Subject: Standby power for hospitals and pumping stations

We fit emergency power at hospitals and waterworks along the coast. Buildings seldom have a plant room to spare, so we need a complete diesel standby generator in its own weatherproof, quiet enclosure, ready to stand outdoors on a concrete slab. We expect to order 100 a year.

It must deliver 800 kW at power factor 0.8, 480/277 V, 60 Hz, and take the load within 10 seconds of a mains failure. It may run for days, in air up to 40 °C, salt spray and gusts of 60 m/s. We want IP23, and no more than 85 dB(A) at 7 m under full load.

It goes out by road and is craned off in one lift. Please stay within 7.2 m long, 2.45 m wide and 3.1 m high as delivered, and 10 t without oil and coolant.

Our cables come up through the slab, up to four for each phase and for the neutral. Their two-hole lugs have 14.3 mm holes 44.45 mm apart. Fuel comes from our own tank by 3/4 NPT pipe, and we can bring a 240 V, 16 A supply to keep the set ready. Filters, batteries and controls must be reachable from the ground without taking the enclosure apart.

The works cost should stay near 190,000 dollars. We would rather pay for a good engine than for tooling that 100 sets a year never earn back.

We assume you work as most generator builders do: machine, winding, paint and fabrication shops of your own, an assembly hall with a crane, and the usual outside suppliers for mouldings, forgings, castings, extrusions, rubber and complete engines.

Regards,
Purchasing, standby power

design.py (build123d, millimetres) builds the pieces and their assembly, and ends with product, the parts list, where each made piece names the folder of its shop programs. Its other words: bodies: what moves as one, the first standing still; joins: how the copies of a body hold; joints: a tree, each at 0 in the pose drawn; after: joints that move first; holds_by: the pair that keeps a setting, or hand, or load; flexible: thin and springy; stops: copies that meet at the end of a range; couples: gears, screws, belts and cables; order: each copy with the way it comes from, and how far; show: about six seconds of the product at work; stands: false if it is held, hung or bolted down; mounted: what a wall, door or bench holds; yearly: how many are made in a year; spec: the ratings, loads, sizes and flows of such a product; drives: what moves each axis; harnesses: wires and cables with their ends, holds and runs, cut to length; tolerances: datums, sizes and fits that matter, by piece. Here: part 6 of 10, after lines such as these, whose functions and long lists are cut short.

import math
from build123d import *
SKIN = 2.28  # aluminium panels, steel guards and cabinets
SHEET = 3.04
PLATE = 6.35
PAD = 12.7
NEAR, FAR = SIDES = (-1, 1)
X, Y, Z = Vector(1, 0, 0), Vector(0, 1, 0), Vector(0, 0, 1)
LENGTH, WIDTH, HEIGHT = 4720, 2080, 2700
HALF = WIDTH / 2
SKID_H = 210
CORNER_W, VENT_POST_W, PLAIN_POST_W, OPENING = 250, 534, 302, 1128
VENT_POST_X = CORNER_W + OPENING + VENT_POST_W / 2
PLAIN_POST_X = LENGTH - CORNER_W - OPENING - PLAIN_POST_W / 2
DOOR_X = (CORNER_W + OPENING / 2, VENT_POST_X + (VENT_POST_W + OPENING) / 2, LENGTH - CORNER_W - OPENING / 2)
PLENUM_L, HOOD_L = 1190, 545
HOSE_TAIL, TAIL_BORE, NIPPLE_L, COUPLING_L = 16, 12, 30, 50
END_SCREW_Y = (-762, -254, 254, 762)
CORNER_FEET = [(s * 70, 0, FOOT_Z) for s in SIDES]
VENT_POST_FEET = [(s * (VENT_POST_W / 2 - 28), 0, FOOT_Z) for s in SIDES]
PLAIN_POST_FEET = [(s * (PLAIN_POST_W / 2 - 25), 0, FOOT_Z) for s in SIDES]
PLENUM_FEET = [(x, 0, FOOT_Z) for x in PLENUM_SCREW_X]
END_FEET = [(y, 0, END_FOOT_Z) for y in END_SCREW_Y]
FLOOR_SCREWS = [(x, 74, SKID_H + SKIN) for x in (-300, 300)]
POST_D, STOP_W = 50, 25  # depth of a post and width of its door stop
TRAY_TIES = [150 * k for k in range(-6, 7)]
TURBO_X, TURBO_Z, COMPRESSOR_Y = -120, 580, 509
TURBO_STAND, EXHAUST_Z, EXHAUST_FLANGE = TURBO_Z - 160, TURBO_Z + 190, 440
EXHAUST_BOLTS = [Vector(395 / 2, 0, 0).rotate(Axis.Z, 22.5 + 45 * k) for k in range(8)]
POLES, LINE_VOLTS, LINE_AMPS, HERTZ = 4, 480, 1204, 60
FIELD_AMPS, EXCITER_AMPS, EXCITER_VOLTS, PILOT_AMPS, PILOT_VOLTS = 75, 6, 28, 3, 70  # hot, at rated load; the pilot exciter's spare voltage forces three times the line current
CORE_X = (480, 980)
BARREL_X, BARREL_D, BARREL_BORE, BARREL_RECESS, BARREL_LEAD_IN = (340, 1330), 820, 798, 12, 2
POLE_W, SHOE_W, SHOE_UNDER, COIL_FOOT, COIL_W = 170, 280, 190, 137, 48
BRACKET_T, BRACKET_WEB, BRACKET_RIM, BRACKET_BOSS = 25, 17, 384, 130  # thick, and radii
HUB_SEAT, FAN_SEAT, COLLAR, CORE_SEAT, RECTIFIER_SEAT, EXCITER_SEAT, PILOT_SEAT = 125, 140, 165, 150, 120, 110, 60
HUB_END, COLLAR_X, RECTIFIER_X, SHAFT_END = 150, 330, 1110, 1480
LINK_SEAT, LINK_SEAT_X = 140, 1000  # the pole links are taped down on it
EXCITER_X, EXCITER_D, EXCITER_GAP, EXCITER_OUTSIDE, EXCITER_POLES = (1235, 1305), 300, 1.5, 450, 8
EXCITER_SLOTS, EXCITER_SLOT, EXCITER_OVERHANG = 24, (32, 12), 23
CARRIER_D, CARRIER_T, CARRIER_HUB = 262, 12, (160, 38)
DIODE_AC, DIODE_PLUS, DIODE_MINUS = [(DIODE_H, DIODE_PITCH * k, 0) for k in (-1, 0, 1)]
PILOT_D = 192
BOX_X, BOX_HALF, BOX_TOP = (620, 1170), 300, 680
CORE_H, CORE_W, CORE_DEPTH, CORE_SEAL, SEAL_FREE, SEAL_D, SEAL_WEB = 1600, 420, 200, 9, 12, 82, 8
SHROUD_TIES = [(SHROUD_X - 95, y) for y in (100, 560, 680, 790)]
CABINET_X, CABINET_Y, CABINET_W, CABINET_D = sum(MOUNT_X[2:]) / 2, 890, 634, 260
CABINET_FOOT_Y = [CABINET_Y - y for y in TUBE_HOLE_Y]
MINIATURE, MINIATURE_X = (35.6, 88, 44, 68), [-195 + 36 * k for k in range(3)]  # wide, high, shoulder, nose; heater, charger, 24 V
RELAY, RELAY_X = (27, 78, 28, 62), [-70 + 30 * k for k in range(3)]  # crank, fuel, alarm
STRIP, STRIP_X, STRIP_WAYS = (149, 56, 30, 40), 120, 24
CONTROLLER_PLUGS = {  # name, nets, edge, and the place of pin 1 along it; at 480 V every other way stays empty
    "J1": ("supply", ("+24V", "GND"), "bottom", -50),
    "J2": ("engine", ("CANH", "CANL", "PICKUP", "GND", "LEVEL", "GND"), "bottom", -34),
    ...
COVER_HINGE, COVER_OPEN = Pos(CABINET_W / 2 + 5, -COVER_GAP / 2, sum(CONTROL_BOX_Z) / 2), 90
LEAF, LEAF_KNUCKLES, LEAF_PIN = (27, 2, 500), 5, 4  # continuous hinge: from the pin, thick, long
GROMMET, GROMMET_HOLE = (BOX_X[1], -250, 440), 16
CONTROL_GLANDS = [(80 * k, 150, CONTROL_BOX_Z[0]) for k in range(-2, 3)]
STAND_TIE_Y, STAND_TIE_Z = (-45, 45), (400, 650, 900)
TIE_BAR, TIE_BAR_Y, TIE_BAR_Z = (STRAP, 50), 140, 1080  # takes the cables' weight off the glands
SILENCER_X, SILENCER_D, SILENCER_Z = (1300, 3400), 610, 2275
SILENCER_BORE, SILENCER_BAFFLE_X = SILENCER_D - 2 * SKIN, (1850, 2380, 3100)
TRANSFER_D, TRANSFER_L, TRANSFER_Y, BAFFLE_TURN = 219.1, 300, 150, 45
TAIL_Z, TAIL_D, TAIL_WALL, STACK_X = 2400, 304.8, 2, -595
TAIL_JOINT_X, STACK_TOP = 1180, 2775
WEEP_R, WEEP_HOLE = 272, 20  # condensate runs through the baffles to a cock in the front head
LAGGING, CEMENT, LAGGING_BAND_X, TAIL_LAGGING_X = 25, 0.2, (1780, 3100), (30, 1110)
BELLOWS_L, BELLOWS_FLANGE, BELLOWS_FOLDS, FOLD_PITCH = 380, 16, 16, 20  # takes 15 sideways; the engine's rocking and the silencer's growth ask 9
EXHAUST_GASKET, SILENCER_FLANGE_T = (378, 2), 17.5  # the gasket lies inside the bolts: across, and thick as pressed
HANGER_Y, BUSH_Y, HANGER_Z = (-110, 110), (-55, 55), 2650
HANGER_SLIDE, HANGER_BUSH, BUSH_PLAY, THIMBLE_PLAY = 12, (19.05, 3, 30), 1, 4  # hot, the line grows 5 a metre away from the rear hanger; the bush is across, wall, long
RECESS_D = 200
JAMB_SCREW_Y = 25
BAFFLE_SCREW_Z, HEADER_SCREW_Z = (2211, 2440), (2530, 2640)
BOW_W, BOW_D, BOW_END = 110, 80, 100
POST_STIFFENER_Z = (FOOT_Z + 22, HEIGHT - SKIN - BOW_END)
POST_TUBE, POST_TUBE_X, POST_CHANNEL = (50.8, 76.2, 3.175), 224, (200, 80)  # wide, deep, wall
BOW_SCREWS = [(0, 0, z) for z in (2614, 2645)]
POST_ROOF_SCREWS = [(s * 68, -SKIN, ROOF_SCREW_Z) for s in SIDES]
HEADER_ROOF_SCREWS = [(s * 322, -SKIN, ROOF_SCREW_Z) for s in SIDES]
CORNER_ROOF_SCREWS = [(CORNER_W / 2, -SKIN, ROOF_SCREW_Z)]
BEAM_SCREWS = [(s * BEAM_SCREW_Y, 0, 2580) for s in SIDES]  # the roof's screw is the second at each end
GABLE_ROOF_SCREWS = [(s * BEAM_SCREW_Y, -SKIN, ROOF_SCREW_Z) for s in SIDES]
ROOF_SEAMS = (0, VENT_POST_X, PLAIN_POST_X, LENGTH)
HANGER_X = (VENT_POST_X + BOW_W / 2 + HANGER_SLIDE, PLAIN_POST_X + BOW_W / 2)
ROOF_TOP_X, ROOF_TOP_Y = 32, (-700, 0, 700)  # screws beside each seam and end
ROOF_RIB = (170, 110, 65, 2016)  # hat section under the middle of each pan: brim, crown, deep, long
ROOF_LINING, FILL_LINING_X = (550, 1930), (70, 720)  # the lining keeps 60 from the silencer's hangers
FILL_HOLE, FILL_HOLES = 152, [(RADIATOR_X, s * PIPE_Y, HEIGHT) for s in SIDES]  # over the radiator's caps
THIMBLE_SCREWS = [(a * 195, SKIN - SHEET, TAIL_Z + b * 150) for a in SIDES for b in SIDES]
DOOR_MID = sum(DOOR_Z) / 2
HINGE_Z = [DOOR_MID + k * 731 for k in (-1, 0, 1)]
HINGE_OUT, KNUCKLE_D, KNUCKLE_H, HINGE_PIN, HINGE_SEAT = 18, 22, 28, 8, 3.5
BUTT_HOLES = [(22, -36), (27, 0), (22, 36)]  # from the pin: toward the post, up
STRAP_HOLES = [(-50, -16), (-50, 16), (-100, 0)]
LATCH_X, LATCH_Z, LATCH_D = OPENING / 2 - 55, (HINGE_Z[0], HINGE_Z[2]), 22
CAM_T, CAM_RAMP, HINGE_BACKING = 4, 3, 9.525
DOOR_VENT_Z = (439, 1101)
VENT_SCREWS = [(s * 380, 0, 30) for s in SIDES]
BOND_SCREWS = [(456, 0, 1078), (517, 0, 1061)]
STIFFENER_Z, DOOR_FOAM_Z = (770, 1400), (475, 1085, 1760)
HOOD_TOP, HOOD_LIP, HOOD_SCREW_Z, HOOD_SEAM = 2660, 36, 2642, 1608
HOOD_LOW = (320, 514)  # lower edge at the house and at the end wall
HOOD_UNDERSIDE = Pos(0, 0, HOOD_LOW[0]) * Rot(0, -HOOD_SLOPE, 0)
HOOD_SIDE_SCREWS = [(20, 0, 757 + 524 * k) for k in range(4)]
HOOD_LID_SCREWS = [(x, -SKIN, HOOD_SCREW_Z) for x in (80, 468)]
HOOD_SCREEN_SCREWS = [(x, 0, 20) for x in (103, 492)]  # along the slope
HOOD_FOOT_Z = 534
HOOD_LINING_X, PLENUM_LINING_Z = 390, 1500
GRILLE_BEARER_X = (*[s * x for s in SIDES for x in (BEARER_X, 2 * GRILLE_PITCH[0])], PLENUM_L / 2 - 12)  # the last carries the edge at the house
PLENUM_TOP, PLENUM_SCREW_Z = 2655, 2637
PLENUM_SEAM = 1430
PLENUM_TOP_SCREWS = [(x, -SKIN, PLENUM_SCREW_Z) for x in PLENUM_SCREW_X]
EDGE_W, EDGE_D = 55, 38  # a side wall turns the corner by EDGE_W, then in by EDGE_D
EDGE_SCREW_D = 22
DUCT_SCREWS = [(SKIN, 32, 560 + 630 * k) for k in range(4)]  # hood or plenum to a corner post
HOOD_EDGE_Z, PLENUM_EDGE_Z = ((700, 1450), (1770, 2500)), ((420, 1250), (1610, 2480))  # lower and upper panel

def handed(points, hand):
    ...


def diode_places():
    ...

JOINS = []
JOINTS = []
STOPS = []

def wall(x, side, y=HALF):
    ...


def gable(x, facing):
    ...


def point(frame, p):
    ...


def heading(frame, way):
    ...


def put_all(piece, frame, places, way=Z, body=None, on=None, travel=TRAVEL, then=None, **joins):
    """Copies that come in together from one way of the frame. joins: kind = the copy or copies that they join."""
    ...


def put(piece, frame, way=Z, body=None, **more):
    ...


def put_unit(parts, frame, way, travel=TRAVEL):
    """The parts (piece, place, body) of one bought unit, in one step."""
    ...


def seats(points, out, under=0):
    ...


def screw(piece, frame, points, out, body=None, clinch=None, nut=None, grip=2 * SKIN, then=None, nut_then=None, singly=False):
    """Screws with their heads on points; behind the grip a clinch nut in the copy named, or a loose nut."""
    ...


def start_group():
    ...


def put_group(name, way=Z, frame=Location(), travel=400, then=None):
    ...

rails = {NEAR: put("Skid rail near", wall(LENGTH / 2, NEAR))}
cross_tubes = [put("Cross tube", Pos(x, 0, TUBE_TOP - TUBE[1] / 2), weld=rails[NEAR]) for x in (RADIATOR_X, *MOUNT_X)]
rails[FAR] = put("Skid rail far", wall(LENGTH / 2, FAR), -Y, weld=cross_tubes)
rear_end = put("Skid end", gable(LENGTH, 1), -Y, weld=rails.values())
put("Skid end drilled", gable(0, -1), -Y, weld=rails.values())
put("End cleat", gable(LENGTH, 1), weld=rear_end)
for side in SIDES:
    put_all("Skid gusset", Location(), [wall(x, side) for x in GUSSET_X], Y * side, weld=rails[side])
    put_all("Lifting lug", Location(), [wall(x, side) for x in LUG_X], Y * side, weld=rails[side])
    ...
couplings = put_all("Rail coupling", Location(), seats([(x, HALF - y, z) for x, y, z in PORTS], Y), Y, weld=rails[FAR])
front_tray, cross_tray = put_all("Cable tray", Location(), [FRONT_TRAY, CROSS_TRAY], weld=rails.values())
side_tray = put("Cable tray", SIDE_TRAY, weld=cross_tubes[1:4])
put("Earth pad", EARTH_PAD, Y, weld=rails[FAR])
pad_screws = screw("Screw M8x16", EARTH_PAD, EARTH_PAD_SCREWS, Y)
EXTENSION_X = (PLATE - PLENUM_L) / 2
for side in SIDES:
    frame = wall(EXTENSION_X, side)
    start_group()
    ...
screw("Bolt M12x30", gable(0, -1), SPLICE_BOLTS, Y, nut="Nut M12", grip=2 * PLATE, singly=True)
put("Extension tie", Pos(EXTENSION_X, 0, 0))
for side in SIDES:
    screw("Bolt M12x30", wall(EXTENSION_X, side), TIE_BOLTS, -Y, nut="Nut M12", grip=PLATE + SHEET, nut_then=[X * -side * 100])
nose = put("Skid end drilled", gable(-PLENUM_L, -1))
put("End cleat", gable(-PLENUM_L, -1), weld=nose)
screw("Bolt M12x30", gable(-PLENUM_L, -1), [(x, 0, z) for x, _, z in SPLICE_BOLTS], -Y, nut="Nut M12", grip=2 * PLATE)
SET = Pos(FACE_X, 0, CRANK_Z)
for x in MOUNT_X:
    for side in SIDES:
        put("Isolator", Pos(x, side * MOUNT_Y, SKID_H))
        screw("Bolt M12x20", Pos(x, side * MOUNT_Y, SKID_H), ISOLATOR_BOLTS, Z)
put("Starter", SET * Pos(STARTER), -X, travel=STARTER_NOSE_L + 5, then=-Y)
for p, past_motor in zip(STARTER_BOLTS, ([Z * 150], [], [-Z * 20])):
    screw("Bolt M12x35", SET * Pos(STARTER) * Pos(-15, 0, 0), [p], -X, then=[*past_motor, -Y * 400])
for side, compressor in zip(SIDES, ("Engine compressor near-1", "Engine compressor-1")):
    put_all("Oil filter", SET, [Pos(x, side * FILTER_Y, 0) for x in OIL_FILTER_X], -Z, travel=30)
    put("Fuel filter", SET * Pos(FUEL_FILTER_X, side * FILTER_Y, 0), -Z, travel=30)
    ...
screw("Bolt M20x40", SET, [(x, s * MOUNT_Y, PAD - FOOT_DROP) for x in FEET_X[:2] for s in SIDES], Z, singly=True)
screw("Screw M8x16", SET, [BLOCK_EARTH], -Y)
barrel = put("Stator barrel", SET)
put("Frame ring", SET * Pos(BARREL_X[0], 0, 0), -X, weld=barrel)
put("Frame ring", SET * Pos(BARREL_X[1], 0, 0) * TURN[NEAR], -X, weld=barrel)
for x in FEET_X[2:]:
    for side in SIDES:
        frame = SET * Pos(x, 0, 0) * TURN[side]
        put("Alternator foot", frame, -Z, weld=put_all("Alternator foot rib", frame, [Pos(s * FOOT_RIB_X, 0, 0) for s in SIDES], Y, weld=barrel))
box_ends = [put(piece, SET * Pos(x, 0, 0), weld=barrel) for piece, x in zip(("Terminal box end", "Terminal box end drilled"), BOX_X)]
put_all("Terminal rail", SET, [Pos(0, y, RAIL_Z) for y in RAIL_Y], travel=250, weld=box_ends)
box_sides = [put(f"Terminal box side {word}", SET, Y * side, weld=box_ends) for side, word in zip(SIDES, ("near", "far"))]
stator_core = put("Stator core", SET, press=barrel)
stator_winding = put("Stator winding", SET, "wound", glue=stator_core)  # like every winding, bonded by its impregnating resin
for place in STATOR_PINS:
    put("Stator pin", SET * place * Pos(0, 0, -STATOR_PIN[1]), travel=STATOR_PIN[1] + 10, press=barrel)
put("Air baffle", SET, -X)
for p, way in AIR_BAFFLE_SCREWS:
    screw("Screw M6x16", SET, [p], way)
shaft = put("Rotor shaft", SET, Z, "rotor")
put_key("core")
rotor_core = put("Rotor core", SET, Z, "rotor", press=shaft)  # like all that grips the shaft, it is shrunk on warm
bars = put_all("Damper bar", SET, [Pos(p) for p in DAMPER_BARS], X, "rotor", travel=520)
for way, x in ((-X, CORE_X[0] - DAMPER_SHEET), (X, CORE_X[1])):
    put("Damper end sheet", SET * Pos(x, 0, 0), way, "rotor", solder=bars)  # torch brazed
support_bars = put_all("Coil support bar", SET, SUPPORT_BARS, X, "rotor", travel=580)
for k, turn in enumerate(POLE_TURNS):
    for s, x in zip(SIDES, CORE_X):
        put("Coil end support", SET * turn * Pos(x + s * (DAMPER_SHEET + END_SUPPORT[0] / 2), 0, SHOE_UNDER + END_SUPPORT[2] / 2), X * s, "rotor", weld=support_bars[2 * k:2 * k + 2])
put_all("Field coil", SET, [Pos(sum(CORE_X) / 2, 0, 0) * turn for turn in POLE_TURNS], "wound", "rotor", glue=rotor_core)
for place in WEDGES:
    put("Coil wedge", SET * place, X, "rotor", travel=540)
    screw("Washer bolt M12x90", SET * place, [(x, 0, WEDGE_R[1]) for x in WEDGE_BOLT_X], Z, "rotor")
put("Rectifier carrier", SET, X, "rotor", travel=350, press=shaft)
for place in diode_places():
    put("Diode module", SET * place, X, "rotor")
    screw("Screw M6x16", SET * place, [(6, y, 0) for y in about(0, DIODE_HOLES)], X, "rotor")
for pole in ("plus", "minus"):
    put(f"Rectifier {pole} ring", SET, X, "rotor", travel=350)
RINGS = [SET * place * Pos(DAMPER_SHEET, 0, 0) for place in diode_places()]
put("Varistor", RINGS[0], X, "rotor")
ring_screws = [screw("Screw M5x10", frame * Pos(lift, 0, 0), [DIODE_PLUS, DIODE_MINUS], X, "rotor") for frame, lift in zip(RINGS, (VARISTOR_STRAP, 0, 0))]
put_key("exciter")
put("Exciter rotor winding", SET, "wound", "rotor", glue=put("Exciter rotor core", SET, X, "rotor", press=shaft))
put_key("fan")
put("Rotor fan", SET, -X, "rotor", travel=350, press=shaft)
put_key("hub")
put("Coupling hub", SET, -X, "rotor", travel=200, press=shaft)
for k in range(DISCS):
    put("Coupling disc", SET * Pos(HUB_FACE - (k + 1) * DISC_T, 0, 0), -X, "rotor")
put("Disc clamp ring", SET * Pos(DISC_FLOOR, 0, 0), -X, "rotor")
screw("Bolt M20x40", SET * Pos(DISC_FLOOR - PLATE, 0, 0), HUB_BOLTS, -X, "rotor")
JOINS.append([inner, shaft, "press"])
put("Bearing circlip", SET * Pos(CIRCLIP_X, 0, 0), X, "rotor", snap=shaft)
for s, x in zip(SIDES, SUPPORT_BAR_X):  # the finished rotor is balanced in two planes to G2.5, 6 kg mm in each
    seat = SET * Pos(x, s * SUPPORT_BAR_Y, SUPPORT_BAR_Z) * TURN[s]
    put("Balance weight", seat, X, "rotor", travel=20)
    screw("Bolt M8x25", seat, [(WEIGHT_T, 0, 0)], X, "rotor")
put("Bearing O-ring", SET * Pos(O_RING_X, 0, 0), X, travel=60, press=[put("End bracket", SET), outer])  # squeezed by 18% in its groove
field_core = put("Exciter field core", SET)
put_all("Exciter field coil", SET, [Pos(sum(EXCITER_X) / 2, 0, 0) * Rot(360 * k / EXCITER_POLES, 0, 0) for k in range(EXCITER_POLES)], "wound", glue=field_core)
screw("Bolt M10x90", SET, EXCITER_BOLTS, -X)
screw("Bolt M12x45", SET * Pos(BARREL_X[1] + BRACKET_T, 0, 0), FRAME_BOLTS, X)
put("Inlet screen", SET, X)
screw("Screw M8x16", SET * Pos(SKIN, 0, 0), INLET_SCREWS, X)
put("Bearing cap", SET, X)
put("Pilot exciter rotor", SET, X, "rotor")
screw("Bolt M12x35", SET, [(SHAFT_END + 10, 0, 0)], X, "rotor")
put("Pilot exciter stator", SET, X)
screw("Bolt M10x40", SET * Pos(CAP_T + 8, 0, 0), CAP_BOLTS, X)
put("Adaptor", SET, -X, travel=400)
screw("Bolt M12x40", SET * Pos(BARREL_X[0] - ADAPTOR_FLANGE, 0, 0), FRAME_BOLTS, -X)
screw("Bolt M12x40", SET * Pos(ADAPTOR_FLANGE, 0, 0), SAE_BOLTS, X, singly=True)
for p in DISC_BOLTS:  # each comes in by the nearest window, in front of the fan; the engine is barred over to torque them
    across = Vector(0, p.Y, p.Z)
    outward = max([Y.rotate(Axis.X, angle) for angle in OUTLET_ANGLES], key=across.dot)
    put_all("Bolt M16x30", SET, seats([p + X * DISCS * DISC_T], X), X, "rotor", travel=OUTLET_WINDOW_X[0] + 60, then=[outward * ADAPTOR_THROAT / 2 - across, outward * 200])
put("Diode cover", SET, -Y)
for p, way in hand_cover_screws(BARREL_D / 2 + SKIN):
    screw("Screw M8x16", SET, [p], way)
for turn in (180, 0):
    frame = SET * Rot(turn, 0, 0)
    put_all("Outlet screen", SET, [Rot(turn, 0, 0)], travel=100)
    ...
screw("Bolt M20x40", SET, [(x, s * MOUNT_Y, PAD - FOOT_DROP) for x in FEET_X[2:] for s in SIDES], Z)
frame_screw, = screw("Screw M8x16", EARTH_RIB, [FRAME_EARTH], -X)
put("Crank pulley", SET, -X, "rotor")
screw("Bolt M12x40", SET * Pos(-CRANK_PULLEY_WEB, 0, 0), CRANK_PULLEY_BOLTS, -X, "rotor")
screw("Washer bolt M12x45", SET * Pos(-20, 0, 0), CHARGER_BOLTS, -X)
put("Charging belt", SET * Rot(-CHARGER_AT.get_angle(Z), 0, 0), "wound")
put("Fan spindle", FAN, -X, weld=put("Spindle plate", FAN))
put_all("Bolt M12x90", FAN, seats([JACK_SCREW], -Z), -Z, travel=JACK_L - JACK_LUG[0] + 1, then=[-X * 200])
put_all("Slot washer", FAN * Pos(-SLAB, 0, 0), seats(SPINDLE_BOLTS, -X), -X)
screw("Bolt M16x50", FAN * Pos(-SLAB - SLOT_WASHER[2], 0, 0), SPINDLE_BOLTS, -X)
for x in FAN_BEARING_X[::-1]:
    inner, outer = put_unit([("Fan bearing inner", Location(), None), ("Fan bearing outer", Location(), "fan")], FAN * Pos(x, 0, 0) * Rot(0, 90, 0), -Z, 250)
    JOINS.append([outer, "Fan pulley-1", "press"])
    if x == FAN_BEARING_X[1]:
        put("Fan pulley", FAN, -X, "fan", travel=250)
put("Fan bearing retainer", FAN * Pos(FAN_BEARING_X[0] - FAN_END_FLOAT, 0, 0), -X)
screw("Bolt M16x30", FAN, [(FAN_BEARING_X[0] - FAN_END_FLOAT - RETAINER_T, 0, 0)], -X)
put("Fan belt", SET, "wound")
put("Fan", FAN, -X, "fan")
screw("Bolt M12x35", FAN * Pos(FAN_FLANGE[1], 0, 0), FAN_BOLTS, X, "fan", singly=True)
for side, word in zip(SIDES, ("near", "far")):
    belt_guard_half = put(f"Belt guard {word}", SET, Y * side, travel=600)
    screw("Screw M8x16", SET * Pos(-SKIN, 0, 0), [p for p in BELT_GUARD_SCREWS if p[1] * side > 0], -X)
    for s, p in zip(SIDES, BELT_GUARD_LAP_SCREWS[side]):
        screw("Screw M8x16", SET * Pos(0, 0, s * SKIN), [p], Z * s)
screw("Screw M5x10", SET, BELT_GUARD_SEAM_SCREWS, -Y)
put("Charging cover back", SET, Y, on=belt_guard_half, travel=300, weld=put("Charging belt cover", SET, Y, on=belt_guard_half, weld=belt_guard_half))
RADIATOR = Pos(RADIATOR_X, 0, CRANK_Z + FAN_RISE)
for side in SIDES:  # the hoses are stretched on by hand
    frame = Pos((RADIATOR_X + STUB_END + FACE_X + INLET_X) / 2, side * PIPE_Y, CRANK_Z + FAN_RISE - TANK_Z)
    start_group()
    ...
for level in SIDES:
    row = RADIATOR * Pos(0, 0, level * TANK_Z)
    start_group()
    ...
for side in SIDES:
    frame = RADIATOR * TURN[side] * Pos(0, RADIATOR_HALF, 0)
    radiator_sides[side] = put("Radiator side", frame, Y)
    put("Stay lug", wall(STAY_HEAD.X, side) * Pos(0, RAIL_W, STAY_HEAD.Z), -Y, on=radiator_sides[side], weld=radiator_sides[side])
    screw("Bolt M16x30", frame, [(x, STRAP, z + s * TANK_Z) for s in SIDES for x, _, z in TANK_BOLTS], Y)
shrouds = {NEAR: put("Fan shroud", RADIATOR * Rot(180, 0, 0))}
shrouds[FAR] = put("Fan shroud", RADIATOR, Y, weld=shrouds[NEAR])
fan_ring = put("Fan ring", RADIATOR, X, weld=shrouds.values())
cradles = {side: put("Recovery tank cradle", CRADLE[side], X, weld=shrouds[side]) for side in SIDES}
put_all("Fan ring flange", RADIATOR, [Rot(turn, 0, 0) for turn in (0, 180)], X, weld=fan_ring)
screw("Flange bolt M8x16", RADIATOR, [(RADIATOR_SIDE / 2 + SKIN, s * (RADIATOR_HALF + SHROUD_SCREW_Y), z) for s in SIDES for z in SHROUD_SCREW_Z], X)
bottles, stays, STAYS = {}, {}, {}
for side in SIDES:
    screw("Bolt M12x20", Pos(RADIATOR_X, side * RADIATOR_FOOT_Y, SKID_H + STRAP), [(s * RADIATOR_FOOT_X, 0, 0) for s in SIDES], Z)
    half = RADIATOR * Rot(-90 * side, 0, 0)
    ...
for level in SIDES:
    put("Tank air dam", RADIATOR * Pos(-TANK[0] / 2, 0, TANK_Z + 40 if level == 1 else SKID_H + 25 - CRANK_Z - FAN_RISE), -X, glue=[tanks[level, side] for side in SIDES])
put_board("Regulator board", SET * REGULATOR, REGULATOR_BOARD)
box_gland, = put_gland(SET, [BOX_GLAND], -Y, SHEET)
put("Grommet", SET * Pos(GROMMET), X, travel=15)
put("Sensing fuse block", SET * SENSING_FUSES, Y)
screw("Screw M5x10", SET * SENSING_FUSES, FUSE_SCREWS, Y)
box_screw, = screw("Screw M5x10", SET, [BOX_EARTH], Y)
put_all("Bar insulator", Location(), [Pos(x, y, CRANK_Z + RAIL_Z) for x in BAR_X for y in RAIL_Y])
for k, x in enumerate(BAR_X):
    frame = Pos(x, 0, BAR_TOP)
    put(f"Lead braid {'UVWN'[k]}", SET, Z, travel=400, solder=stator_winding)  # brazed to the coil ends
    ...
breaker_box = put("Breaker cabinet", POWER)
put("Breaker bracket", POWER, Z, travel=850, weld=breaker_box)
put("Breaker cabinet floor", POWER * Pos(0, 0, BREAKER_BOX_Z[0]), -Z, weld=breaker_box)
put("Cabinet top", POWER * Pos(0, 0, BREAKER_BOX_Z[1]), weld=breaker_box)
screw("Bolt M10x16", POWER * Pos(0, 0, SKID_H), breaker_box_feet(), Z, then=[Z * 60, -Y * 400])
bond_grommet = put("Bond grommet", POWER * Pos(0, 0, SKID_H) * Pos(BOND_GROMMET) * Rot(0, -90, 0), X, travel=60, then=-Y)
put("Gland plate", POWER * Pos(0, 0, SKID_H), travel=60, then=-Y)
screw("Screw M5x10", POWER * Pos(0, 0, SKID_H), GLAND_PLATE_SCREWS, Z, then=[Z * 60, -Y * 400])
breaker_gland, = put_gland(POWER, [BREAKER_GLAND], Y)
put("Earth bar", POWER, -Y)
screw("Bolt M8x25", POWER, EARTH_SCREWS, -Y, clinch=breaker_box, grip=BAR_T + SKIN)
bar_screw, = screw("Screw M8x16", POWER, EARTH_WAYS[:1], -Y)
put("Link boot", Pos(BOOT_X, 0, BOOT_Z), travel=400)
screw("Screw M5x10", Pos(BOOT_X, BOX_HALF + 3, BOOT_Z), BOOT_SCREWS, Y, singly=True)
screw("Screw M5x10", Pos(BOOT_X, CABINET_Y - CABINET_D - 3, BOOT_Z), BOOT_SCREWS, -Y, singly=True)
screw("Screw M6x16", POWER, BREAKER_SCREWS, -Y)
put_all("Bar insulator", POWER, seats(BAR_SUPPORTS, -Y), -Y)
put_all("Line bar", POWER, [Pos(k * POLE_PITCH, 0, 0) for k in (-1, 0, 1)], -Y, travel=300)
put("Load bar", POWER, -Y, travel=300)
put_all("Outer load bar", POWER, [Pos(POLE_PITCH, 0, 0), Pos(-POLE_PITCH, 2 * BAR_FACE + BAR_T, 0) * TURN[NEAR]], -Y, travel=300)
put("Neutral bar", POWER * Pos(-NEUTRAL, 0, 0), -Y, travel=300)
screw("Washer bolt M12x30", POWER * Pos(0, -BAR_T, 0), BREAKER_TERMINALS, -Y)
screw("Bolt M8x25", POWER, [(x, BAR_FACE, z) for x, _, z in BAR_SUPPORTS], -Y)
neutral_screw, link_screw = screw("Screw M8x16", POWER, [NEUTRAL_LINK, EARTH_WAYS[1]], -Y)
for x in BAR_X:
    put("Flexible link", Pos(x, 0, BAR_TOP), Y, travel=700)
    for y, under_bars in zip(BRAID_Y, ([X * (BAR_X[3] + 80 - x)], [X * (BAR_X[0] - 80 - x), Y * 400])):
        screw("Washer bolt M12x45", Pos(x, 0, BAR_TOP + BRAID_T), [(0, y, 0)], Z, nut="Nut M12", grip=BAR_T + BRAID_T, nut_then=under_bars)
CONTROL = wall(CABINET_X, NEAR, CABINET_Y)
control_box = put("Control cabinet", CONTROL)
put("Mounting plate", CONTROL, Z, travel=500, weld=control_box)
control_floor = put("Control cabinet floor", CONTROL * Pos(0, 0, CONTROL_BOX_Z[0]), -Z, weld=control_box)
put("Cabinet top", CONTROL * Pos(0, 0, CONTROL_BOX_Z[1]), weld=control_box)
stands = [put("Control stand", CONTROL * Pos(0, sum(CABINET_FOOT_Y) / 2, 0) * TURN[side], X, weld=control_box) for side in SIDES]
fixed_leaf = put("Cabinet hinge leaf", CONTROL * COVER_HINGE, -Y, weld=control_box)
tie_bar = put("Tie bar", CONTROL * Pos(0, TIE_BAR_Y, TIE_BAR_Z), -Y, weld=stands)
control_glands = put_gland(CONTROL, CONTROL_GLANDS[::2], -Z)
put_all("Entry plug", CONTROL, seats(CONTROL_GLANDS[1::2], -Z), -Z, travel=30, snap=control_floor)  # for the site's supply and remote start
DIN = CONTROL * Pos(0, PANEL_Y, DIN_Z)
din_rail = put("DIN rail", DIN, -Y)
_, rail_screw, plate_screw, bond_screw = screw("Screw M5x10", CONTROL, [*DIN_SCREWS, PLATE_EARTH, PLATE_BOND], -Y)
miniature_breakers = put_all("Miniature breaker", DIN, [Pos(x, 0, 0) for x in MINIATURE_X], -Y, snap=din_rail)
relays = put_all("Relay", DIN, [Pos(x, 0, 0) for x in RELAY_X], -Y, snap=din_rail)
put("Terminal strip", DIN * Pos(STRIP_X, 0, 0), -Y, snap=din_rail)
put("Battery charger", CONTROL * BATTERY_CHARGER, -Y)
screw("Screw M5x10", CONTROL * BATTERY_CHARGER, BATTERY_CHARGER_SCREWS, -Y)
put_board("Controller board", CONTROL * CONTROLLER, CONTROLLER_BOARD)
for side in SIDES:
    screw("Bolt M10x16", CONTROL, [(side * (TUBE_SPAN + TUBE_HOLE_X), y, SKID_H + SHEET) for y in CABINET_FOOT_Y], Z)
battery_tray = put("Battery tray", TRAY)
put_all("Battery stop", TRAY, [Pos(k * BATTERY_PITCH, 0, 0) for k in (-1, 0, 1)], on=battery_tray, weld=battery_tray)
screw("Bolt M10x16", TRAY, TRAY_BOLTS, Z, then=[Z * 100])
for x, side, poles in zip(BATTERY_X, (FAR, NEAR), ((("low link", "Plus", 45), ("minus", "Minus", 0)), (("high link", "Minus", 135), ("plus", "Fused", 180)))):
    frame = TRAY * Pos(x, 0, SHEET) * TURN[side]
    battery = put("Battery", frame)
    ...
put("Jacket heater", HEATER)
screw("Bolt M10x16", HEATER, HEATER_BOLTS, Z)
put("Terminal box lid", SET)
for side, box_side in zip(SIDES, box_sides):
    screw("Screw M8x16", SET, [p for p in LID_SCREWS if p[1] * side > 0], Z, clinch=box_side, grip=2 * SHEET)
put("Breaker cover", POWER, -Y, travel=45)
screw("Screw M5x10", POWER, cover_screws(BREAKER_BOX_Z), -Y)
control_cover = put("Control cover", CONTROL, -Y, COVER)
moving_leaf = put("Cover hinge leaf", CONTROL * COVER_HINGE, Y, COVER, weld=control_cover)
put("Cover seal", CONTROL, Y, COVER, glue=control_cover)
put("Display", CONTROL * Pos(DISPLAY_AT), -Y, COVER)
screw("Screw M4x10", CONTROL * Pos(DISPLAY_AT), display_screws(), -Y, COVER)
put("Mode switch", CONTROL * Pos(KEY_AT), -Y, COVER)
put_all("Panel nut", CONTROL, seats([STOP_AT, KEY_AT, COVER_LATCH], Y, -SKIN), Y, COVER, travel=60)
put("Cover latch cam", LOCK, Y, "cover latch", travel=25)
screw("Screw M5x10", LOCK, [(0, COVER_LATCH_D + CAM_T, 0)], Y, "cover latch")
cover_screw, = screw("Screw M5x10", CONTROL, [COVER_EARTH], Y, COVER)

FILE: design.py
put("Cover hinge pin", CONTROL * COVER_HINGE, travel=LEAF[2] + 50, press=fixed_leaf)

# ---- Posts, inlet baffles and headers
jambs, corners, roof_rows = {}, {}, []
for side in SIDES:
    for x, hand in ((0, -side), (LENGTH, side)):
        frame = wall(x, side)
        corners[x, side] = put("Corner post left" if hand == 1 else "Corner post right", frame, -Y)
        screw("Screw M8x16", frame * Pos(hand * CORNER_W / 2, 0, 0), CORNER_FEET, -Y)
        roof_rows.append((frame, handed(CORNER_ROOF_SCREWS, hand), corners[x, side]))
    vent_post = put("Vent post", wall(VENT_POST_X, side), -Y)
    behind = wall(VENT_POST_X, side) * Pos(0, SKIN + POST_TUBE[1] / 2, -POST_TUBE[0] / 2)
    uprights = put_all("Vent post stiffener", behind, [Pos(s * POST_TUBE_X, 0, sum(POST_STIFFENER_Z) / 2) for s in SIDES], Y, on=vent_post, weld=vent_post)
    put("Vent post head", behind * Pos(0, 0, POST_STIFFENER_Z[1]) * Rot(0, 90, 0), Y, on=vent_post, weld=[vent_post, *uprights])
    screw("Screw M8x16", wall(VENT_POST_X, side), VENT_POST_FEET, -Y)
    plain_post = put("Plain post near" if side == NEAR else "Plain post far", wall(PLAIN_POST_X, side), -Y)
    channel = put("Plain post stiffener", wall(PLAIN_POST_X, side), Y, on=plain_post, weld=plain_post)
    put("Post lining", wall(PLAIN_POST_X, side), Y, on=plain_post, glue=channel)
    screw("Screw M8x16", wall(PLAIN_POST_X, side), PLAIN_POST_FEET, -Y)
    roof_rows += [(wall(VENT_POST_X, side), POST_ROOF_SCREWS, vent_post), (wall(PLAIN_POST_X, side), POST_ROOF_SCREWS, plain_post)]
    jambs[side] = [corners[0, side], vent_post, plain_post, corners[LENGTH, side]]
    for bay, x in enumerate(DOOR_X):
        frame, posts = wall(x, side), jambs[side][bay:bay + 2]
        start_group()
        lintel = put("Door lintel", frame)
        put("Inlet baffle", frame, weld=lintel)  # TIG stitches
        put_group(f"{lintel} welded", -Y, frame)
        for s in SIDES:
            screw("Tapping screw 6x16", frame, [(s * (OPENING / 2 - SKIN), JAMB_SCREW_Y, z) for z in BAFFLE_SCREW_Z], X * -s)
        header = put("Header", frame, -Y)
        roof_rows.append((frame, HEADER_ROOF_SCREWS, header))
        for s in SIDES:
            screw("Tapping screw 6x16", frame, [(s * (OPENING / 2 - SKIN), JAMB_SCREW_Y, z) for z in HEADER_SCREW_Z], X * -s, then=[Y * 80, Z * 300])
        put("Header lining", frame, Y, travel=40, glue=header)
        put("Door gasket", frame, -Y, glue=[lintel, *posts])

# ---- End beams
put("Rear sill", gable(LENGTH, 1), -Y)
screw("Screw M8x16", gable(LENGTH, 1), END_FEET, -Y)
bearers = {}
for piece, x, facing in (("Bulkhead", 0, -1), ("Rear beam", LENGTH, 1)):
    bearers[x] = put(piece, gable(x, facing))
    screw("Screw M8x16", gable(x, facing), BEAM_SCREWS, -Y, clinch=bearers[x])

# ---- Silencer: bolted under the roof bows on trestles, then lowered on to the posts by slings round the bows
EXHAUST = SET * Pos(TURBO_X, 0, EXHAUST_Z)
BELLOWS = EXHAUST * Pos(0, 0, EXHAUST_GASKET[1])
SILENCER, SILENCER_INLET = Pos(0, 0, SILENCER_Z), BELLOWS * Pos(0, 0, BELLOWS_L + EXHAUST_GASKET[1])
start_group()
start_group()
shell = put("Silencer shell", SILENCER)
for k in (1, 0, 2):
    frame = SILENCER * Pos(SILENCER_BAFFLE_X[k], 0, 0) * Rot(BAFFLE_TURN * (-1) ** k, 0, 0)
    start_group()
    put_all("Transfer tube", frame, [Pos(0, s * TRANSFER_Y, 0) for s in SIDES], X, travel=200, weld=put("Silencer baffle", frame, weld=shell))
    put_group(f"silencer baffle {k + 1}", X if k else -X, travel=1200)
put("Silencer rear head", SILENCER * Pos(SILENCER_X[1] - 8, 0, 0), X, weld=shell)
front_head = put("Silencer front head", SILENCER * Pos(SILENCER_X[0] + 8, 0, 0), -X, weld=shell)
outlet = put("Silencer stub", Pos(TAIL_JOINT_X, 0, TAIL_Z), -X, weld=front_head)
put("Drain cock", SILENCER * Plane((SILENCER_X[0] + 8 - SHEET / 2, 0, -WEEP_R), -Z, -X).location, weld=front_head)
put("Silencer flange", SILENCER_INLET, -Z, weld=put("Silencer stub", SILENCER_INLET * Rot(0, -90, 0), -X, weld=shell))
put_all("Silencer hanger", SILENCER, [Pos(x, 0, 0) for x in HANGER_X], weld=shell)
jackets = [put(f"Silencer jacket {word}", SILENCER, Y * side, travel=400, glue=shell) for side, word in zip(SIDES, ("near", "far"))]  # bedded in refractory cement
put_all("Jacket band", SILENCER, [Pos(x, 0, 0) for x in LAGGING_BAND_X], "tied", tie=jackets)
put_group("silencer")
for x in ROOF_SEAMS[1:3]:
    bearers[x] = put("Roof bow", Pos(x, 0, 0))
put_all("Hanger bush", Pos(VENT_POST_X + BOW_W / 2, 0, HANGER_Z), [Pos(0, y, 0) for y in BUSH_Y], X, travel=50)
for piece, x, ys, grip in (("Washer bolt M12x50", VENT_POST_X, BUSH_Y, HANGER_BUSH[2]), ("Washer bolt M12x30", PLAIN_POST_X, HANGER_Y, PLATE)):  # the washers keep the front hanger on its bushes
    screw(piece, Pos(x + BOW_W / 2 + grip, 0, 0), [(0, y, HANGER_Z) for y in ys], X, nut="Lock nut M12", grip=grip + SHEET, nut_then=[Y * 400, -Z * 55, -X * 150])
put_group("silencer on its bows", travel=900)
for x in ROOF_SEAMS[1:3]:
    for side in SIDES:
        screw("Screw M8x16", wall(x, side), BOW_SCREWS, -Y, clinch=bearers[x], grip=SKIN + SHEET)
band = put("Exhaust band clamp", Pos(TAIL_JOINT_X - 5, 0, TAIL_Z), -X, clamp=outlet)

# ---- The bellows goes in under the hung silencer, and carries no weight
put("Exhaust bellows", BELLOWS, X, travel=500)
put_all("Exhaust gasket", Location(), [EXHAUST, BELLOWS * Pos(0, 0, BELLOWS_L)], X, travel=450)
screw("Bolt M16x35", BELLOWS * Pos(0, 0, BELLOWS_FLANGE), EXHAUST_BOLTS, Z, singly=True)
screw("Bolt M16x35", BELLOWS * Pos(0, 0, BELLOWS_L - BELLOWS_FLANGE), EXHAUST_BOLTS, -Z, singly=True)

# ---- Doors: 1 to 3 on the near side from the radiator end, 4 to 6 on the far side
for number, (side, bay) in enumerate([(side, bay) for side in SIDES for bay in range(3)], 1):
    frame, body, hand = wall(DOOR_X[bay], side), f"door {number}", side if bay == 0 else -side
    start_group()
    if bay == 2:
        leaf = put("Plain door", frame if hand == 1 else frame * Pos(0, 0, 2 * DOOR_MID) * Rot(0, 180, 0), -Y, body)
    else:
        leaf = put("Vented door right" if hand == 1 else "Vented door left", frame, -Y, body)
        for z in DOOR_VENT_Z:
            put("Vent baffle", frame * Pos(0, 0, z), Y, body)
            screw("Roof screw 6x16", frame * Pos(0, 0, z), VENT_SCREWS, -Y, body)
    seams = [frame * Pos(hand * OPENING / 2, 0, z) * Rot(0, 0 if hand == 1 else 180, 0) for z in HINGE_Z]
    put("Door hinge strip", seams[1] * Pos(0, SKIN, 0), Y, body)
    if bay < 2 and hand == 1:
        put("Door bonding plate", frame, Y, body)
        screw("Screw M6x16", frame, BOND_SCREWS, -Y, body)
    latches = [f"latch {number} lower", f"latch {number} upper"]
    latch_seats = [frame * Pos(-hand * LATCH_X, 0, z) * Rot(0, 180 if hand == 1 else 0, 0) for z in LATCH_Z]
    for latch, seat in zip(latches, latch_seats):
        pair = put_unit([("Latch housing", Location(), body), ("Latch spindle", Location(), latch)], seat, -Y)
        put_all("Panel nut", seat, seats([(0, SKIN, 0)], Y), Y, body, travel=60)
        JOINTS.append({"name": latch, "type": "hinge", "on": body, "moves": latch, "at": point(seat, (0, 0, 0)), "axis": heading(seat, Y), "range": [0, 90], "holds_by": pair})
        STOPS += [{"joint": latch, "at": angle, "between": pair} for angle in (0, 90)]
    put_all("Door stiffener", frame, [Pos(0, 0, z) * Rot(0, 90, 0) for z in STIFFENER_Z], Y, body, glue=leaf)
    put_all("Door lining", frame, [Pos(0, 0, z) for z in DOOR_FOAM_Z[0 if bay == 2 else 2:]], Y, body, glue=leaf)
    put_group(body, -Y, frame)
    put("Post hinge strip", seams[1] * Pos(0, SKIN, 0), Y, travel=40)
    for seam in seams:
        butt, strap = put_unit([("Hinge butt", Location(), None), ("Hinge strap", Location(), body)], seam * Pos(0, -HINGE_OUT, 0), -Y)
        STOPS.append({"joint": body, "at": 180, "between": [strap, butt]})
        for holes, carrier in ((BUTT_HOLES, None), (STRAP_HOLES, body)):
            screw("Screw M6x16", seam, [(u, -HINGE_SEAT, v) for u, v in holes], -Y, carrier)
    JOINTS.insert(-2, {"name": body, "type": "hinge", "on": "frame", "moves": body, "at": point(seams[1], (0, -HINGE_OUT, 0)),
                       "axis": [0, 0, hand], "range": [0, 180], "after": {latch: 90 for latch in latches}})
    for latch, seat, past_baffle in zip(latches, latch_seats, ([Z * hand * (LATCH_Z[0] - LATCH_Z[1]), Y * RECESS_D], [Y * RECESS_D])):
        put("Latch cam", seat, Y, latch, travel=25, then=past_baffle)
        screw("Screw M5x10", seat, [(0, POST_D + CAM_T, 0)], Y, latch, then=past_baffle)

# ---- Tail pipe, through the bulkhead
start_group()
tail = put("Tail pipe", Pos(STACK_X + TAIL_D, 0, TAIL_Z), clamp=band)
put("Thimble plate", gable(0, -1), -Y, travel=350)
stack = put("Stack", Pos(STACK_X, 0, TAIL_Z + TAIL_D) * Rot(0, -90, 0), X, weld=put("Tail elbow", Pos(STACK_X + TAIL_D, 0, TAIL_Z), -X, weld=tail))
put("Tail pipe jacket", Pos(0, 0, TAIL_Z), X, travel=1200, glue=tail)  # bedded in refractory cement
put_group("tail pipe", -X, travel=1300)
screw("Tapping screw 6x16", gable(0, -1), THIMBLE_SCREWS, -Y)
put("Blanket band", Pos(TAIL_LAGGING_X[1] - 35, 0, TAIL_Z), "tied", tie=put("Joint blanket", Pos(0, 0, TAIL_Z), "wound"))

# ---- Plenum
def end_wall(frame, pieces, seam, edges, heights):
    """The lower and upper panel of an end wall, between the two side walls."""
    panels = []
    for piece, edge, levels in zip(pieces, edges, heights):
        panels.append(put(piece, frame, -Y))
        for s in SIDES:
            screw("Tapping screw 6x16", frame, [(s * (HALF - EDGE_W - SKIN), EDGE_SCREW_D, z) for z in levels], X * -s, then=[Y * 100, Z * HEIGHT])
    screw("Tapping screw 6x16", frame, [(y, EDGE_SCREW_D, seam + SKIN) for y in END_SCREW_Y], Z)
    for panel, edge in zip(panels, edges):
        put("Duct lining", frame * Pos(0, 0, (seam + edge) / 2), Y, glue=panel)


put("Plenum floor", Pos(EXTENSION_X, 0, 0))
for side in SIDES:
    screw("Screw M6x16", wall(EXTENSION_X, side), FLOOR_SCREWS, Z)
    frame = wall(-PLENUM_L / 2, side)
    side_wall = put("Plenum side near" if side == NEAR else "Plenum side far", frame, -Y)
    put("Duct lining", frame * Pos(0, 0, PLENUM_LINING_Z) * Rot(0, 90, 0), Y, on=side_wall, glue=side_wall)
    screw("Screw M8x16", frame, PLENUM_FEET, -Y)
    screw("Tapping screw 6x16", wall(0, side), handed(DUCT_SCREWS, side), X * side)
plenum_end = gable(-PLENUM_L, -1)
end_wall(plenum_end, ("Plenum end lower", "Plenum end upper"), PLENUM_SEAM, (SKID_H, PLENUM_TOP), PLENUM_EDGE_Z)
screw("Screw M8x16", plenum_end, END_FEET, -Y)
grille = put("Plenum grille", Pos(-PLENUM_L / 2, 0, 0))
put_all("Lid bearer", Pos(-PLENUM_L / 2, 0, PLENUM_TOP - SKIN), [Pos(x, 0, 0) for x in GRILLE_BEARER_X], -Z, on=grille, weld=grille)
screw("Roof screw 6x16", plenum_end, [(y, -SKIN, PLENUM_SCREW_Z) for y in END_SCREW_Y], -Y)
for side in SIDES:
    screw("Roof screw 6x16", wall(-PLENUM_L / 2, side), PLENUM_TOP_SCREWS, -Y)

# ---- Hood
for side, word in zip(SIDES, ("near", "far")):
    frame = wall(LENGTH, side)
    put(f"Hood angle {word}", frame, -Y)
    screw("Tapping screw 6x16", frame, handed(DUCT_SCREWS, -side), X * -side)
    side_wall = put(f"Hood side {word}", frame, -Y)
    put("Hood side lining", frame * Pos(-side * HOOD_LINING_X, 0, 0), Y, on=side_wall, glue=side_wall)
    screw("Roof screw 6x16", frame, handed(HOOD_SIDE_SCREWS, -side), -Y)
put("Hood screen", Pos(LENGTH, 0, 0), -Z, travel=45, then=X)
for side in SIDES:
    screw("Roof screw 6x16", Pos(LENGTH, side * HALF, 0) * HOOD_UNDERSIDE, HOOD_SCREEN_SCREWS, Y * side)
hood_end = gable(LENGTH + HOOD_L, 1)
end_wall(hood_end, ("Hood end lower", "Hood end upper"), HOOD_SEAM, (HOOD_LOW[1], HOOD_TOP), HOOD_EDGE_Z)
screw("Roof screw 6x16", hood_end, [(y, 0, HOOD_FOOT_Z) for y in END_SCREW_Y], -Y)
hood_lid = put("Hood lid", Pos(LENGTH, 0, 0))
put("Lid bearer", Pos(LENGTH + 25, 0, HOOD_TOP - SKIN), -Z, on=hood_lid, weld=hood_lid)
put("Hood lid lining", Pos(LENGTH, 0, 0), -Z, on=hood_lid, glue=hood_lid)
screw("Roof screw 6x16", hood_end, [(y, -SKIN, HOOD_SCREW_Z) for y in END_SCREW_Y], -Y)
for side in SIDES:
    screw("Roof screw 6x16", wall(LENGTH, side), handed(HOOD_LID_SCREWS, -side), -Y)

# ---- Roof
for piece, start, end in zip(("Roof front", "Roof middle", "Roof rear"), ROOF_SEAMS, ROOF_SEAMS[1:]):
    pan = put(piece, Pos(start, 0, 0))
    middle = Pos((start + end) / 2, 0, HEIGHT - SKIN)
    put("Roof rib", middle * Rot(180, 0, 0), on=pan, weld=pan)
    for s in SIDES:
        if (start, s) == (0, -1):
            put("Fill lining", Location(), -Z, on=pan, glue=pan)
        else:
            put("Roof lining", middle * Pos(s * (ROOF_RIB[0] + ROOF_LINING[0] + 30) / 2, 0, 0), -Z, on=pan, glue=pan)
    for x, inward in ((start, 1), (end, -1)):
        screw("Roof screw 6x16" if x in (0, LENGTH) else "Roof screw M6x16", Pos(x + inward * ROOF_TOP_X, 0, 0), [(0, y, HEIGHT) for y in ROOF_TOP_Y], Z)
put_all("Fill plug", Location(), [Pos(p) for p in FILL_HOLES], travel=30, snap="Roof front-1")
for frame, points, carrier in roof_rows:
    screw("Screw M8x16", frame, points, -Y, clinch=carrier)
for x, facing in ((0, -1), (LENGTH, 1)):
    screw("Screw M8x16", gable(x, facing), GABLE_ROOF_SCREWS, -Y, clinch=bearers[x], grip=3 * SKIN)
for x, pan in ((VENT_POST_X, "Roof front-1"), (PLAIN_POST_X, "Roof rear-1")):
    put("Roof seam tape", Pos(x, 0, HEIGHT), glue=[pan, "Roof middle-1"])

rain_cap = put_unit([("Rain cap collar", Location(), None), ("Rain cap flap", Location(), "rain flap")], Pos(STACK_X, 0, STACK_TOP), Z)
JOINS.append([rain_cap[0], stack, "clamp"])


# ======================================================================== Wires and hoses

HARNESSES = []
WORLD = Location()
SIGNAL, CONTROL_WIRE, SENSING_WIRE, STARTER_CABLE, EARTH_CABLE, ROTOR_LEAD = "AWG18 ", "AWG14 ", "AWG18 600 V ", "95 mm2 flex ", "95 mm2 flex green-yellow", "16 mm2 silicone "
PHASES = {"U": "brown", "V": "orange", "W": "yellow", "N": "grey"}
HOSE, OVERFLOW_HOSE = 24, 14  # outside
ROTOR_LEAD_D = 8
FIELD_TAIL_Z, EXCITER_TAIL_Z = {"start": 156, "finish": 176}, {"start": 164, "finish": 178}  # where they leave a coil, from the axis


def terminal(copy, by, frame, at, out, row=None, **more):
    return {"on": copy, "by": by, "at": point(frame, at), "out": heading(frame, Vector(out).normalized()), **({"row": heading(frame, row)} if row else {}), **more}


def plug(board, reference):
    return {"board": f"{board} board-1", "ref": reference}


def hose_end(copy, frame, tip, out):
    return terminal(copy, "fitting", frame, Vector(tip) - (X if out == Z else Z) * TAIL_BORE / 4, out)


def hold(frame, at, along, **how):
    return {"at": point(frame, at), "along": heading(frame, Vector(along).normalized()), **how}


def led(frame, *points):
    return [point(frame, p) for p in points]


def covered(cover, *via):
    return {"via": list(via), "cover": cover}


def harness(name, after, stations, runs, wires=(), cables=()):
    """Between two holds with no length stated, the bundle lies straight."""
    holds = {key: station for key, station in stations.items() if "along" in station and station.get("by") != "splice"}

    def measured(via):
        whole = [via[0]]
        for a, b in zip(via, via[1:]):
            if isinstance(a, str) and isinstance(b, str):
                whole.append(round(1.005 * math.dist(holds[a]["at"], holds[b]["at"])))
            whole.append(b)
        return whole

    HARNESSES.append({
        "name": name, "after": after, "ends": {key: station for key, station in stations.items() if key not in holds}, "holds": holds,
        "runs": [{**run, "via": measured(run["via"])} if isinstance(run, dict) else measured(run) for run in runs], "wires": list(wires), "cables": list(cables)})


def jumper(name, after, first, second, length, wires, *points, **cover):
    """Wires (net, size and colour, amps) from pin to pin of two ends."""
    harness(name, after, {"a": first, "b": second}, [{"via": ["a", length, *points, "b"], **cover}], [[net, f"a.{k}", f"b.{k}", *rest] for k, (net, *rest) in enumerate(wires, 1)])


def hose(name, after, kind, first, second, length, *points):
    harness(name, after, {"a": first, "b": second}, [["a", length, *points, "b"]], cables=[{"kind": kind, "d": HOSE, "from": "a", "to": "b"}])


def tray_ties(name, copy, frame, stations, d, offset=0):
    """Ties for a bundle of diameter d, at those of a tray's bridges."""
    return {f"{name} {k}": hold(frame, (offset, TRAY_TIES[k], SKIN + d / 2 + 0.5), Y, tie=copy) for k in stations}


def stay_ties(side, levels, d, offset, **more):
    return {f"stay {z}": hold(STAYS[side], (-side * offset, -(d + 1) / 2, z), Z, tie=stays[side], **more) for z in levels}


def shroud_ties(side, stations, d, offset):
    return {f"shroud {side * (k + 1)}": hold(RADIATOR, (SHROUD_TIES[k][0] + offset, side * SHROUD_TIES[k][1], (CORE_H + d + 1) / 2), Y, tie=shrouds[side]) for k in stations}


def cabinet_entry(k, d):
    """A gland in the floor of the control cabinet, and the tie beneath it."""
    x, y, z = CONTROL_GLANDS[k]
    return {"gland": hold(CONTROL, (x, y, z - 10), Z, by=control_glands[k // 2]), "bar": hold(CONTROL, (x, TIE_BAR_Y + (TIE_BAR[0] + d + 1) / 2, TIE_BAR_Z), Z, tie=tie_bar)}


def stand_ties(column, levels, d):
    return {f"stand {z}": hold(CONTROL, ((d + 1 - CABINET_W) / 2, sum(CABINET_FOOT_Y) / 2 + STAND_TIE_Y[column], z), Z, tie=stands[0]) for z in levels}


def rail_terminals(copy, size, x, level, pitch):
    """The upper or lower terminals of a unit on the DIN rail, about x."""
    return terminal(copy, "ferrule", DIN, (x, -size[2] / 2 - 7.5, level * size[1] / 2), Z * level, X, pitch=pitch)


def strip_ways(ways, level):
    pitch = STRIP[0] / STRIP_WAYS
    return rail_terminals("Terminal strip-1", STRIP, STRIP_X + pitch * (ways[0] + ways[-1] - STRIP_WAYS - 1) / 2, level, round(pitch, 2))


# ---- On the rotor: exciter winding to the diodes, and from the rings through the four coils in series. Glass tape holds each lead against the centrifugal load
def rotor_lead(name, ends, tape, lengths, wire):
    first, second = ends
    harness(name, "@exciter rotor", {**ends, "tape": tape}, [[first, lengths[0], "tape", lengths[1], second]], [[wire[0], f"{first}.1", f"{second}.1", ROTOR_LEAD + wire[1], wire[2]]])


for k, place in enumerate(diode_places()):
    rotor_lead(f"Exciter lead {k + 1}", {"diode": terminal(f"Diode module-{k + 1}", "ring M5", SET * place, DIODE_AC, (0.3, -1, -0.6), X),
                                         "winding": terminal("Exciter rotor winding-1", "lead", SET * Rot(120 * k + 100, 0, 0), (EXCITER_X[0] - EXCITER_OVERHANG, 0, 120), (-0.6, 0.5, -1))},
               hold(SET * Rot(120 * k + 66, 0, 0), (RECTIFIER_X + 72, 0, (RECTIFIER_SEAT + ROTOR_LEAD_D) / 2), (1, -1, 0), by="tape", on=shaft), (87, 87), (f"AC{k + 1}", "white", round(0.82 * FIELD_AMPS)))


def tail_of(k, hand):
    """The coils are all wound one way, and every other one has its tails crossed over. So each link joins finish to finish or start to start, and the poles alternate."""
    return "start" if hand * (-1) ** k == 1 else "finish"


def coil_tail(k, hand, out):
    tail, number = tail_of(k, hand), k % POLES + 1
    return {f"{tail} {number}": terminal(f"Field coil-{number}", "weld", SET * Rot(360 * k / POLES, 0, 0), (CORE_X[1] + 6 + COIL_W, hand * 78, FIELD_TAIL_Z[tail]), out)}


for k in (3, 0, 1):
    rotor_lead(f"Pole link {k + 1}", {**coil_tail(k, -1, (0.5, 0.4, -1)), **coil_tail(k + 1, 1, (0.5, -0.4, -1))},
               hold(SET * Rot(360 * (k + 0.5) / POLES, 0, 0), (LINK_SEAT_X + 65, 0, (LINK_SEAT + ROTOR_LEAD_D) / 2), Y, by="tape", on=shaft), 2 * [FIELD_TAIL_Z[tail_of(k, -1)] - 31], (f"POLE{k + 1}", "white", FIELD_AMPS))
for under, (pole, at, coil, hand, colour, turn, lengths) in zip(ring_screws[2], (("plus", DIODE_PLUS, 3, 1, "red", 270, (128, 135)), ("minus", DIODE_MINUS, 2, -1, "black", 198, (87, 110)))):
    rotor_lead(f"Field lead {pole}", {"ring": terminal(under, "ring M5", RINGS[2], at, (0.45, -0.2, 0.8) if hand == 1 else (0.1, 1.6, 0.8), X), **coil_tail(coil, hand, (1, -0.5 * hand, -0.8))},
               hold(SET * Rot(turn, 0, 0), (RECTIFIER_X + CARRIER_T / 2, 0, (CARRIER_D + ROTOR_LEAD_D) / 2), (1, 0.5 * hand, 0), by="tape", on="Rectifier carrier-1"), lengths, (f"ROTOR_{pole.upper()}", colour, FIELD_AMPS))


# ---- Excitation: pilot exciter to regulator, regulator through the eight field coils in series
def exciter_tail(k, hand, out):
    tail, number = tail_of(k, hand), k % EXCITER_POLES + 1
    return {f"{tail} {number}": terminal(f"Exciter field coil-{number}", "lead", SET * Rot(360 * k / EXCITER_POLES, 0, 0), (EXCITER_X[0] - 20, hand * 26, EXCITER_TAIL_Z[tail]), out)}


for k in range(1, EXCITER_POLES):
    first, second = tails = {**exciter_tail(k, -1, (-1, -1.2, -0.4)), **exciter_tail(k + 1, 1, (-1, 1.2, -0.4))}
    harness(f"Exciter link {k}", "Exciter field coil-1", tails, [[first, 100, second]], [[f"EXCITER{k}", f"{first}.1", f"{second}.1", SIGNAL + "silicone white", EXCITER_AMPS]])
BETWEEN_POLES, SPOKE = SET * Rot(180 / EXCITER_POLES, 0, 0), SET * Rot(30, 0, 0)
harness("Exciter field leads", "Exciter field coil-1", {
    "regulator": {**plug("Regulator", "J2"), "after": "Grommet-1", "fitted_in_place": True}, **exciter_tail(1, 1, (-1, 0.5, 1)), **exciter_tail(0, -1, (-1, -0.5, 1)),
    "wall": hold(SET, (BOX_X[1] - SHEET / 2 - 4, -100, 450), Y, by="glue", on=box_ends[1], after="Grommet-1"), "barrel": hold(SET * Rot(16, 0, 0), (EXCITER_X[0], 0, BARREL_D / 2 - PAD - 4), X, by="glue", on=barrel, after="@end bracket"),
    "fork": hold(BETWEEN_POLES, (EXCITER_X[0] + 12, 0, EXCITER_OUTSIDE / 2 + 4), X, by="glue", on=field_core)},
    [covered("sleeve", "regulator", 250, *led(SET, (1105, -235, 460)), "wall", 225, *led(SET, (1135, -55, 410), (1165, -80, 365)), "barrel", 225, *led(SET, (1290, -95, 270)), "fork"), ["fork", 95, "finish 2"], ["fork", 95, "finish 1"]],
    [["FIELD_PLUS", "regulator.1", "finish 2.1", SIGNAL + "silicone red", EXCITER_AMPS], ["FIELD_MINUS", "regulator.3", "finish 1.1", SIGNAL + "silicone black", EXCITER_AMPS]])
harness("Pilot exciter leads", "Grommet-1", {
    "regulator": {**plug("Regulator", "J1"), "fitted_in_place": True}, "pilot": terminal("Pilot exciter stator-1", "lead", SPOKE, (SHAFT_END - 20, 0, PILOT_D / 2), Z),
    "screen": hold(SPOKE, (BARREL_X[1] + BRACKET_T + SKIN + 4, 0, 290), Z, tie="Inlet screen-1"), "grommet": hold(SET, GROMMET, X, by="Grommet-1")},
    [covered("sleeve", "pilot", 235, "screen", 405, *led(SPOKE, (BARREL_X[1] + 45, 0, 400), (BARREL_X[1] + 30, 0, 480)), "grommet", 120, "regulator")],
    [[f"PILOT{k + 1}", f"pilot.{k + 1}", f"regulator.{2 * k + 1}", SIGNAL + "silicone white", PILOT_AMPS] for k in range(3)])

# ---- In the control cabinet
heater_breaker, charger_breaker, dc_breaker = [{level: rail_terminals(copy, MINIATURE, x, level, MINIATURE[0] / 2) for level in SIDES} for copy, x in zip(miniature_breakers, MINIATURE_X)]
crank_relay, fuel_relay, alarm_relay = [{level: rail_terminals(copy, RELAY, x, level, RELAY[0] / 3) for level in SIDES} for copy, x in zip(relays, RELAY_X)]  # above: coil, coil, common; below: contact
STRIP_PLAN = {"J2": range(7, 13), "J9": range(13, 15), "J6": range(15, 19), "J7": range(19, 25)}
for reference, ways in STRIP_PLAN.items():
    title, nets = CONTROLLER_PLUGS[reference][:2]
    size, amps = (CONTROL_WIRE, 4) if reference == "J7" else (SIGNAL, 0.1)
    jumper(f"Controller {title} leads", "Controller board-1", plug("Controller", reference), strip_ways(ways, 1), 120, [(net, size + ("white" if net == "GND" else "blue"), amps) for net in nets])
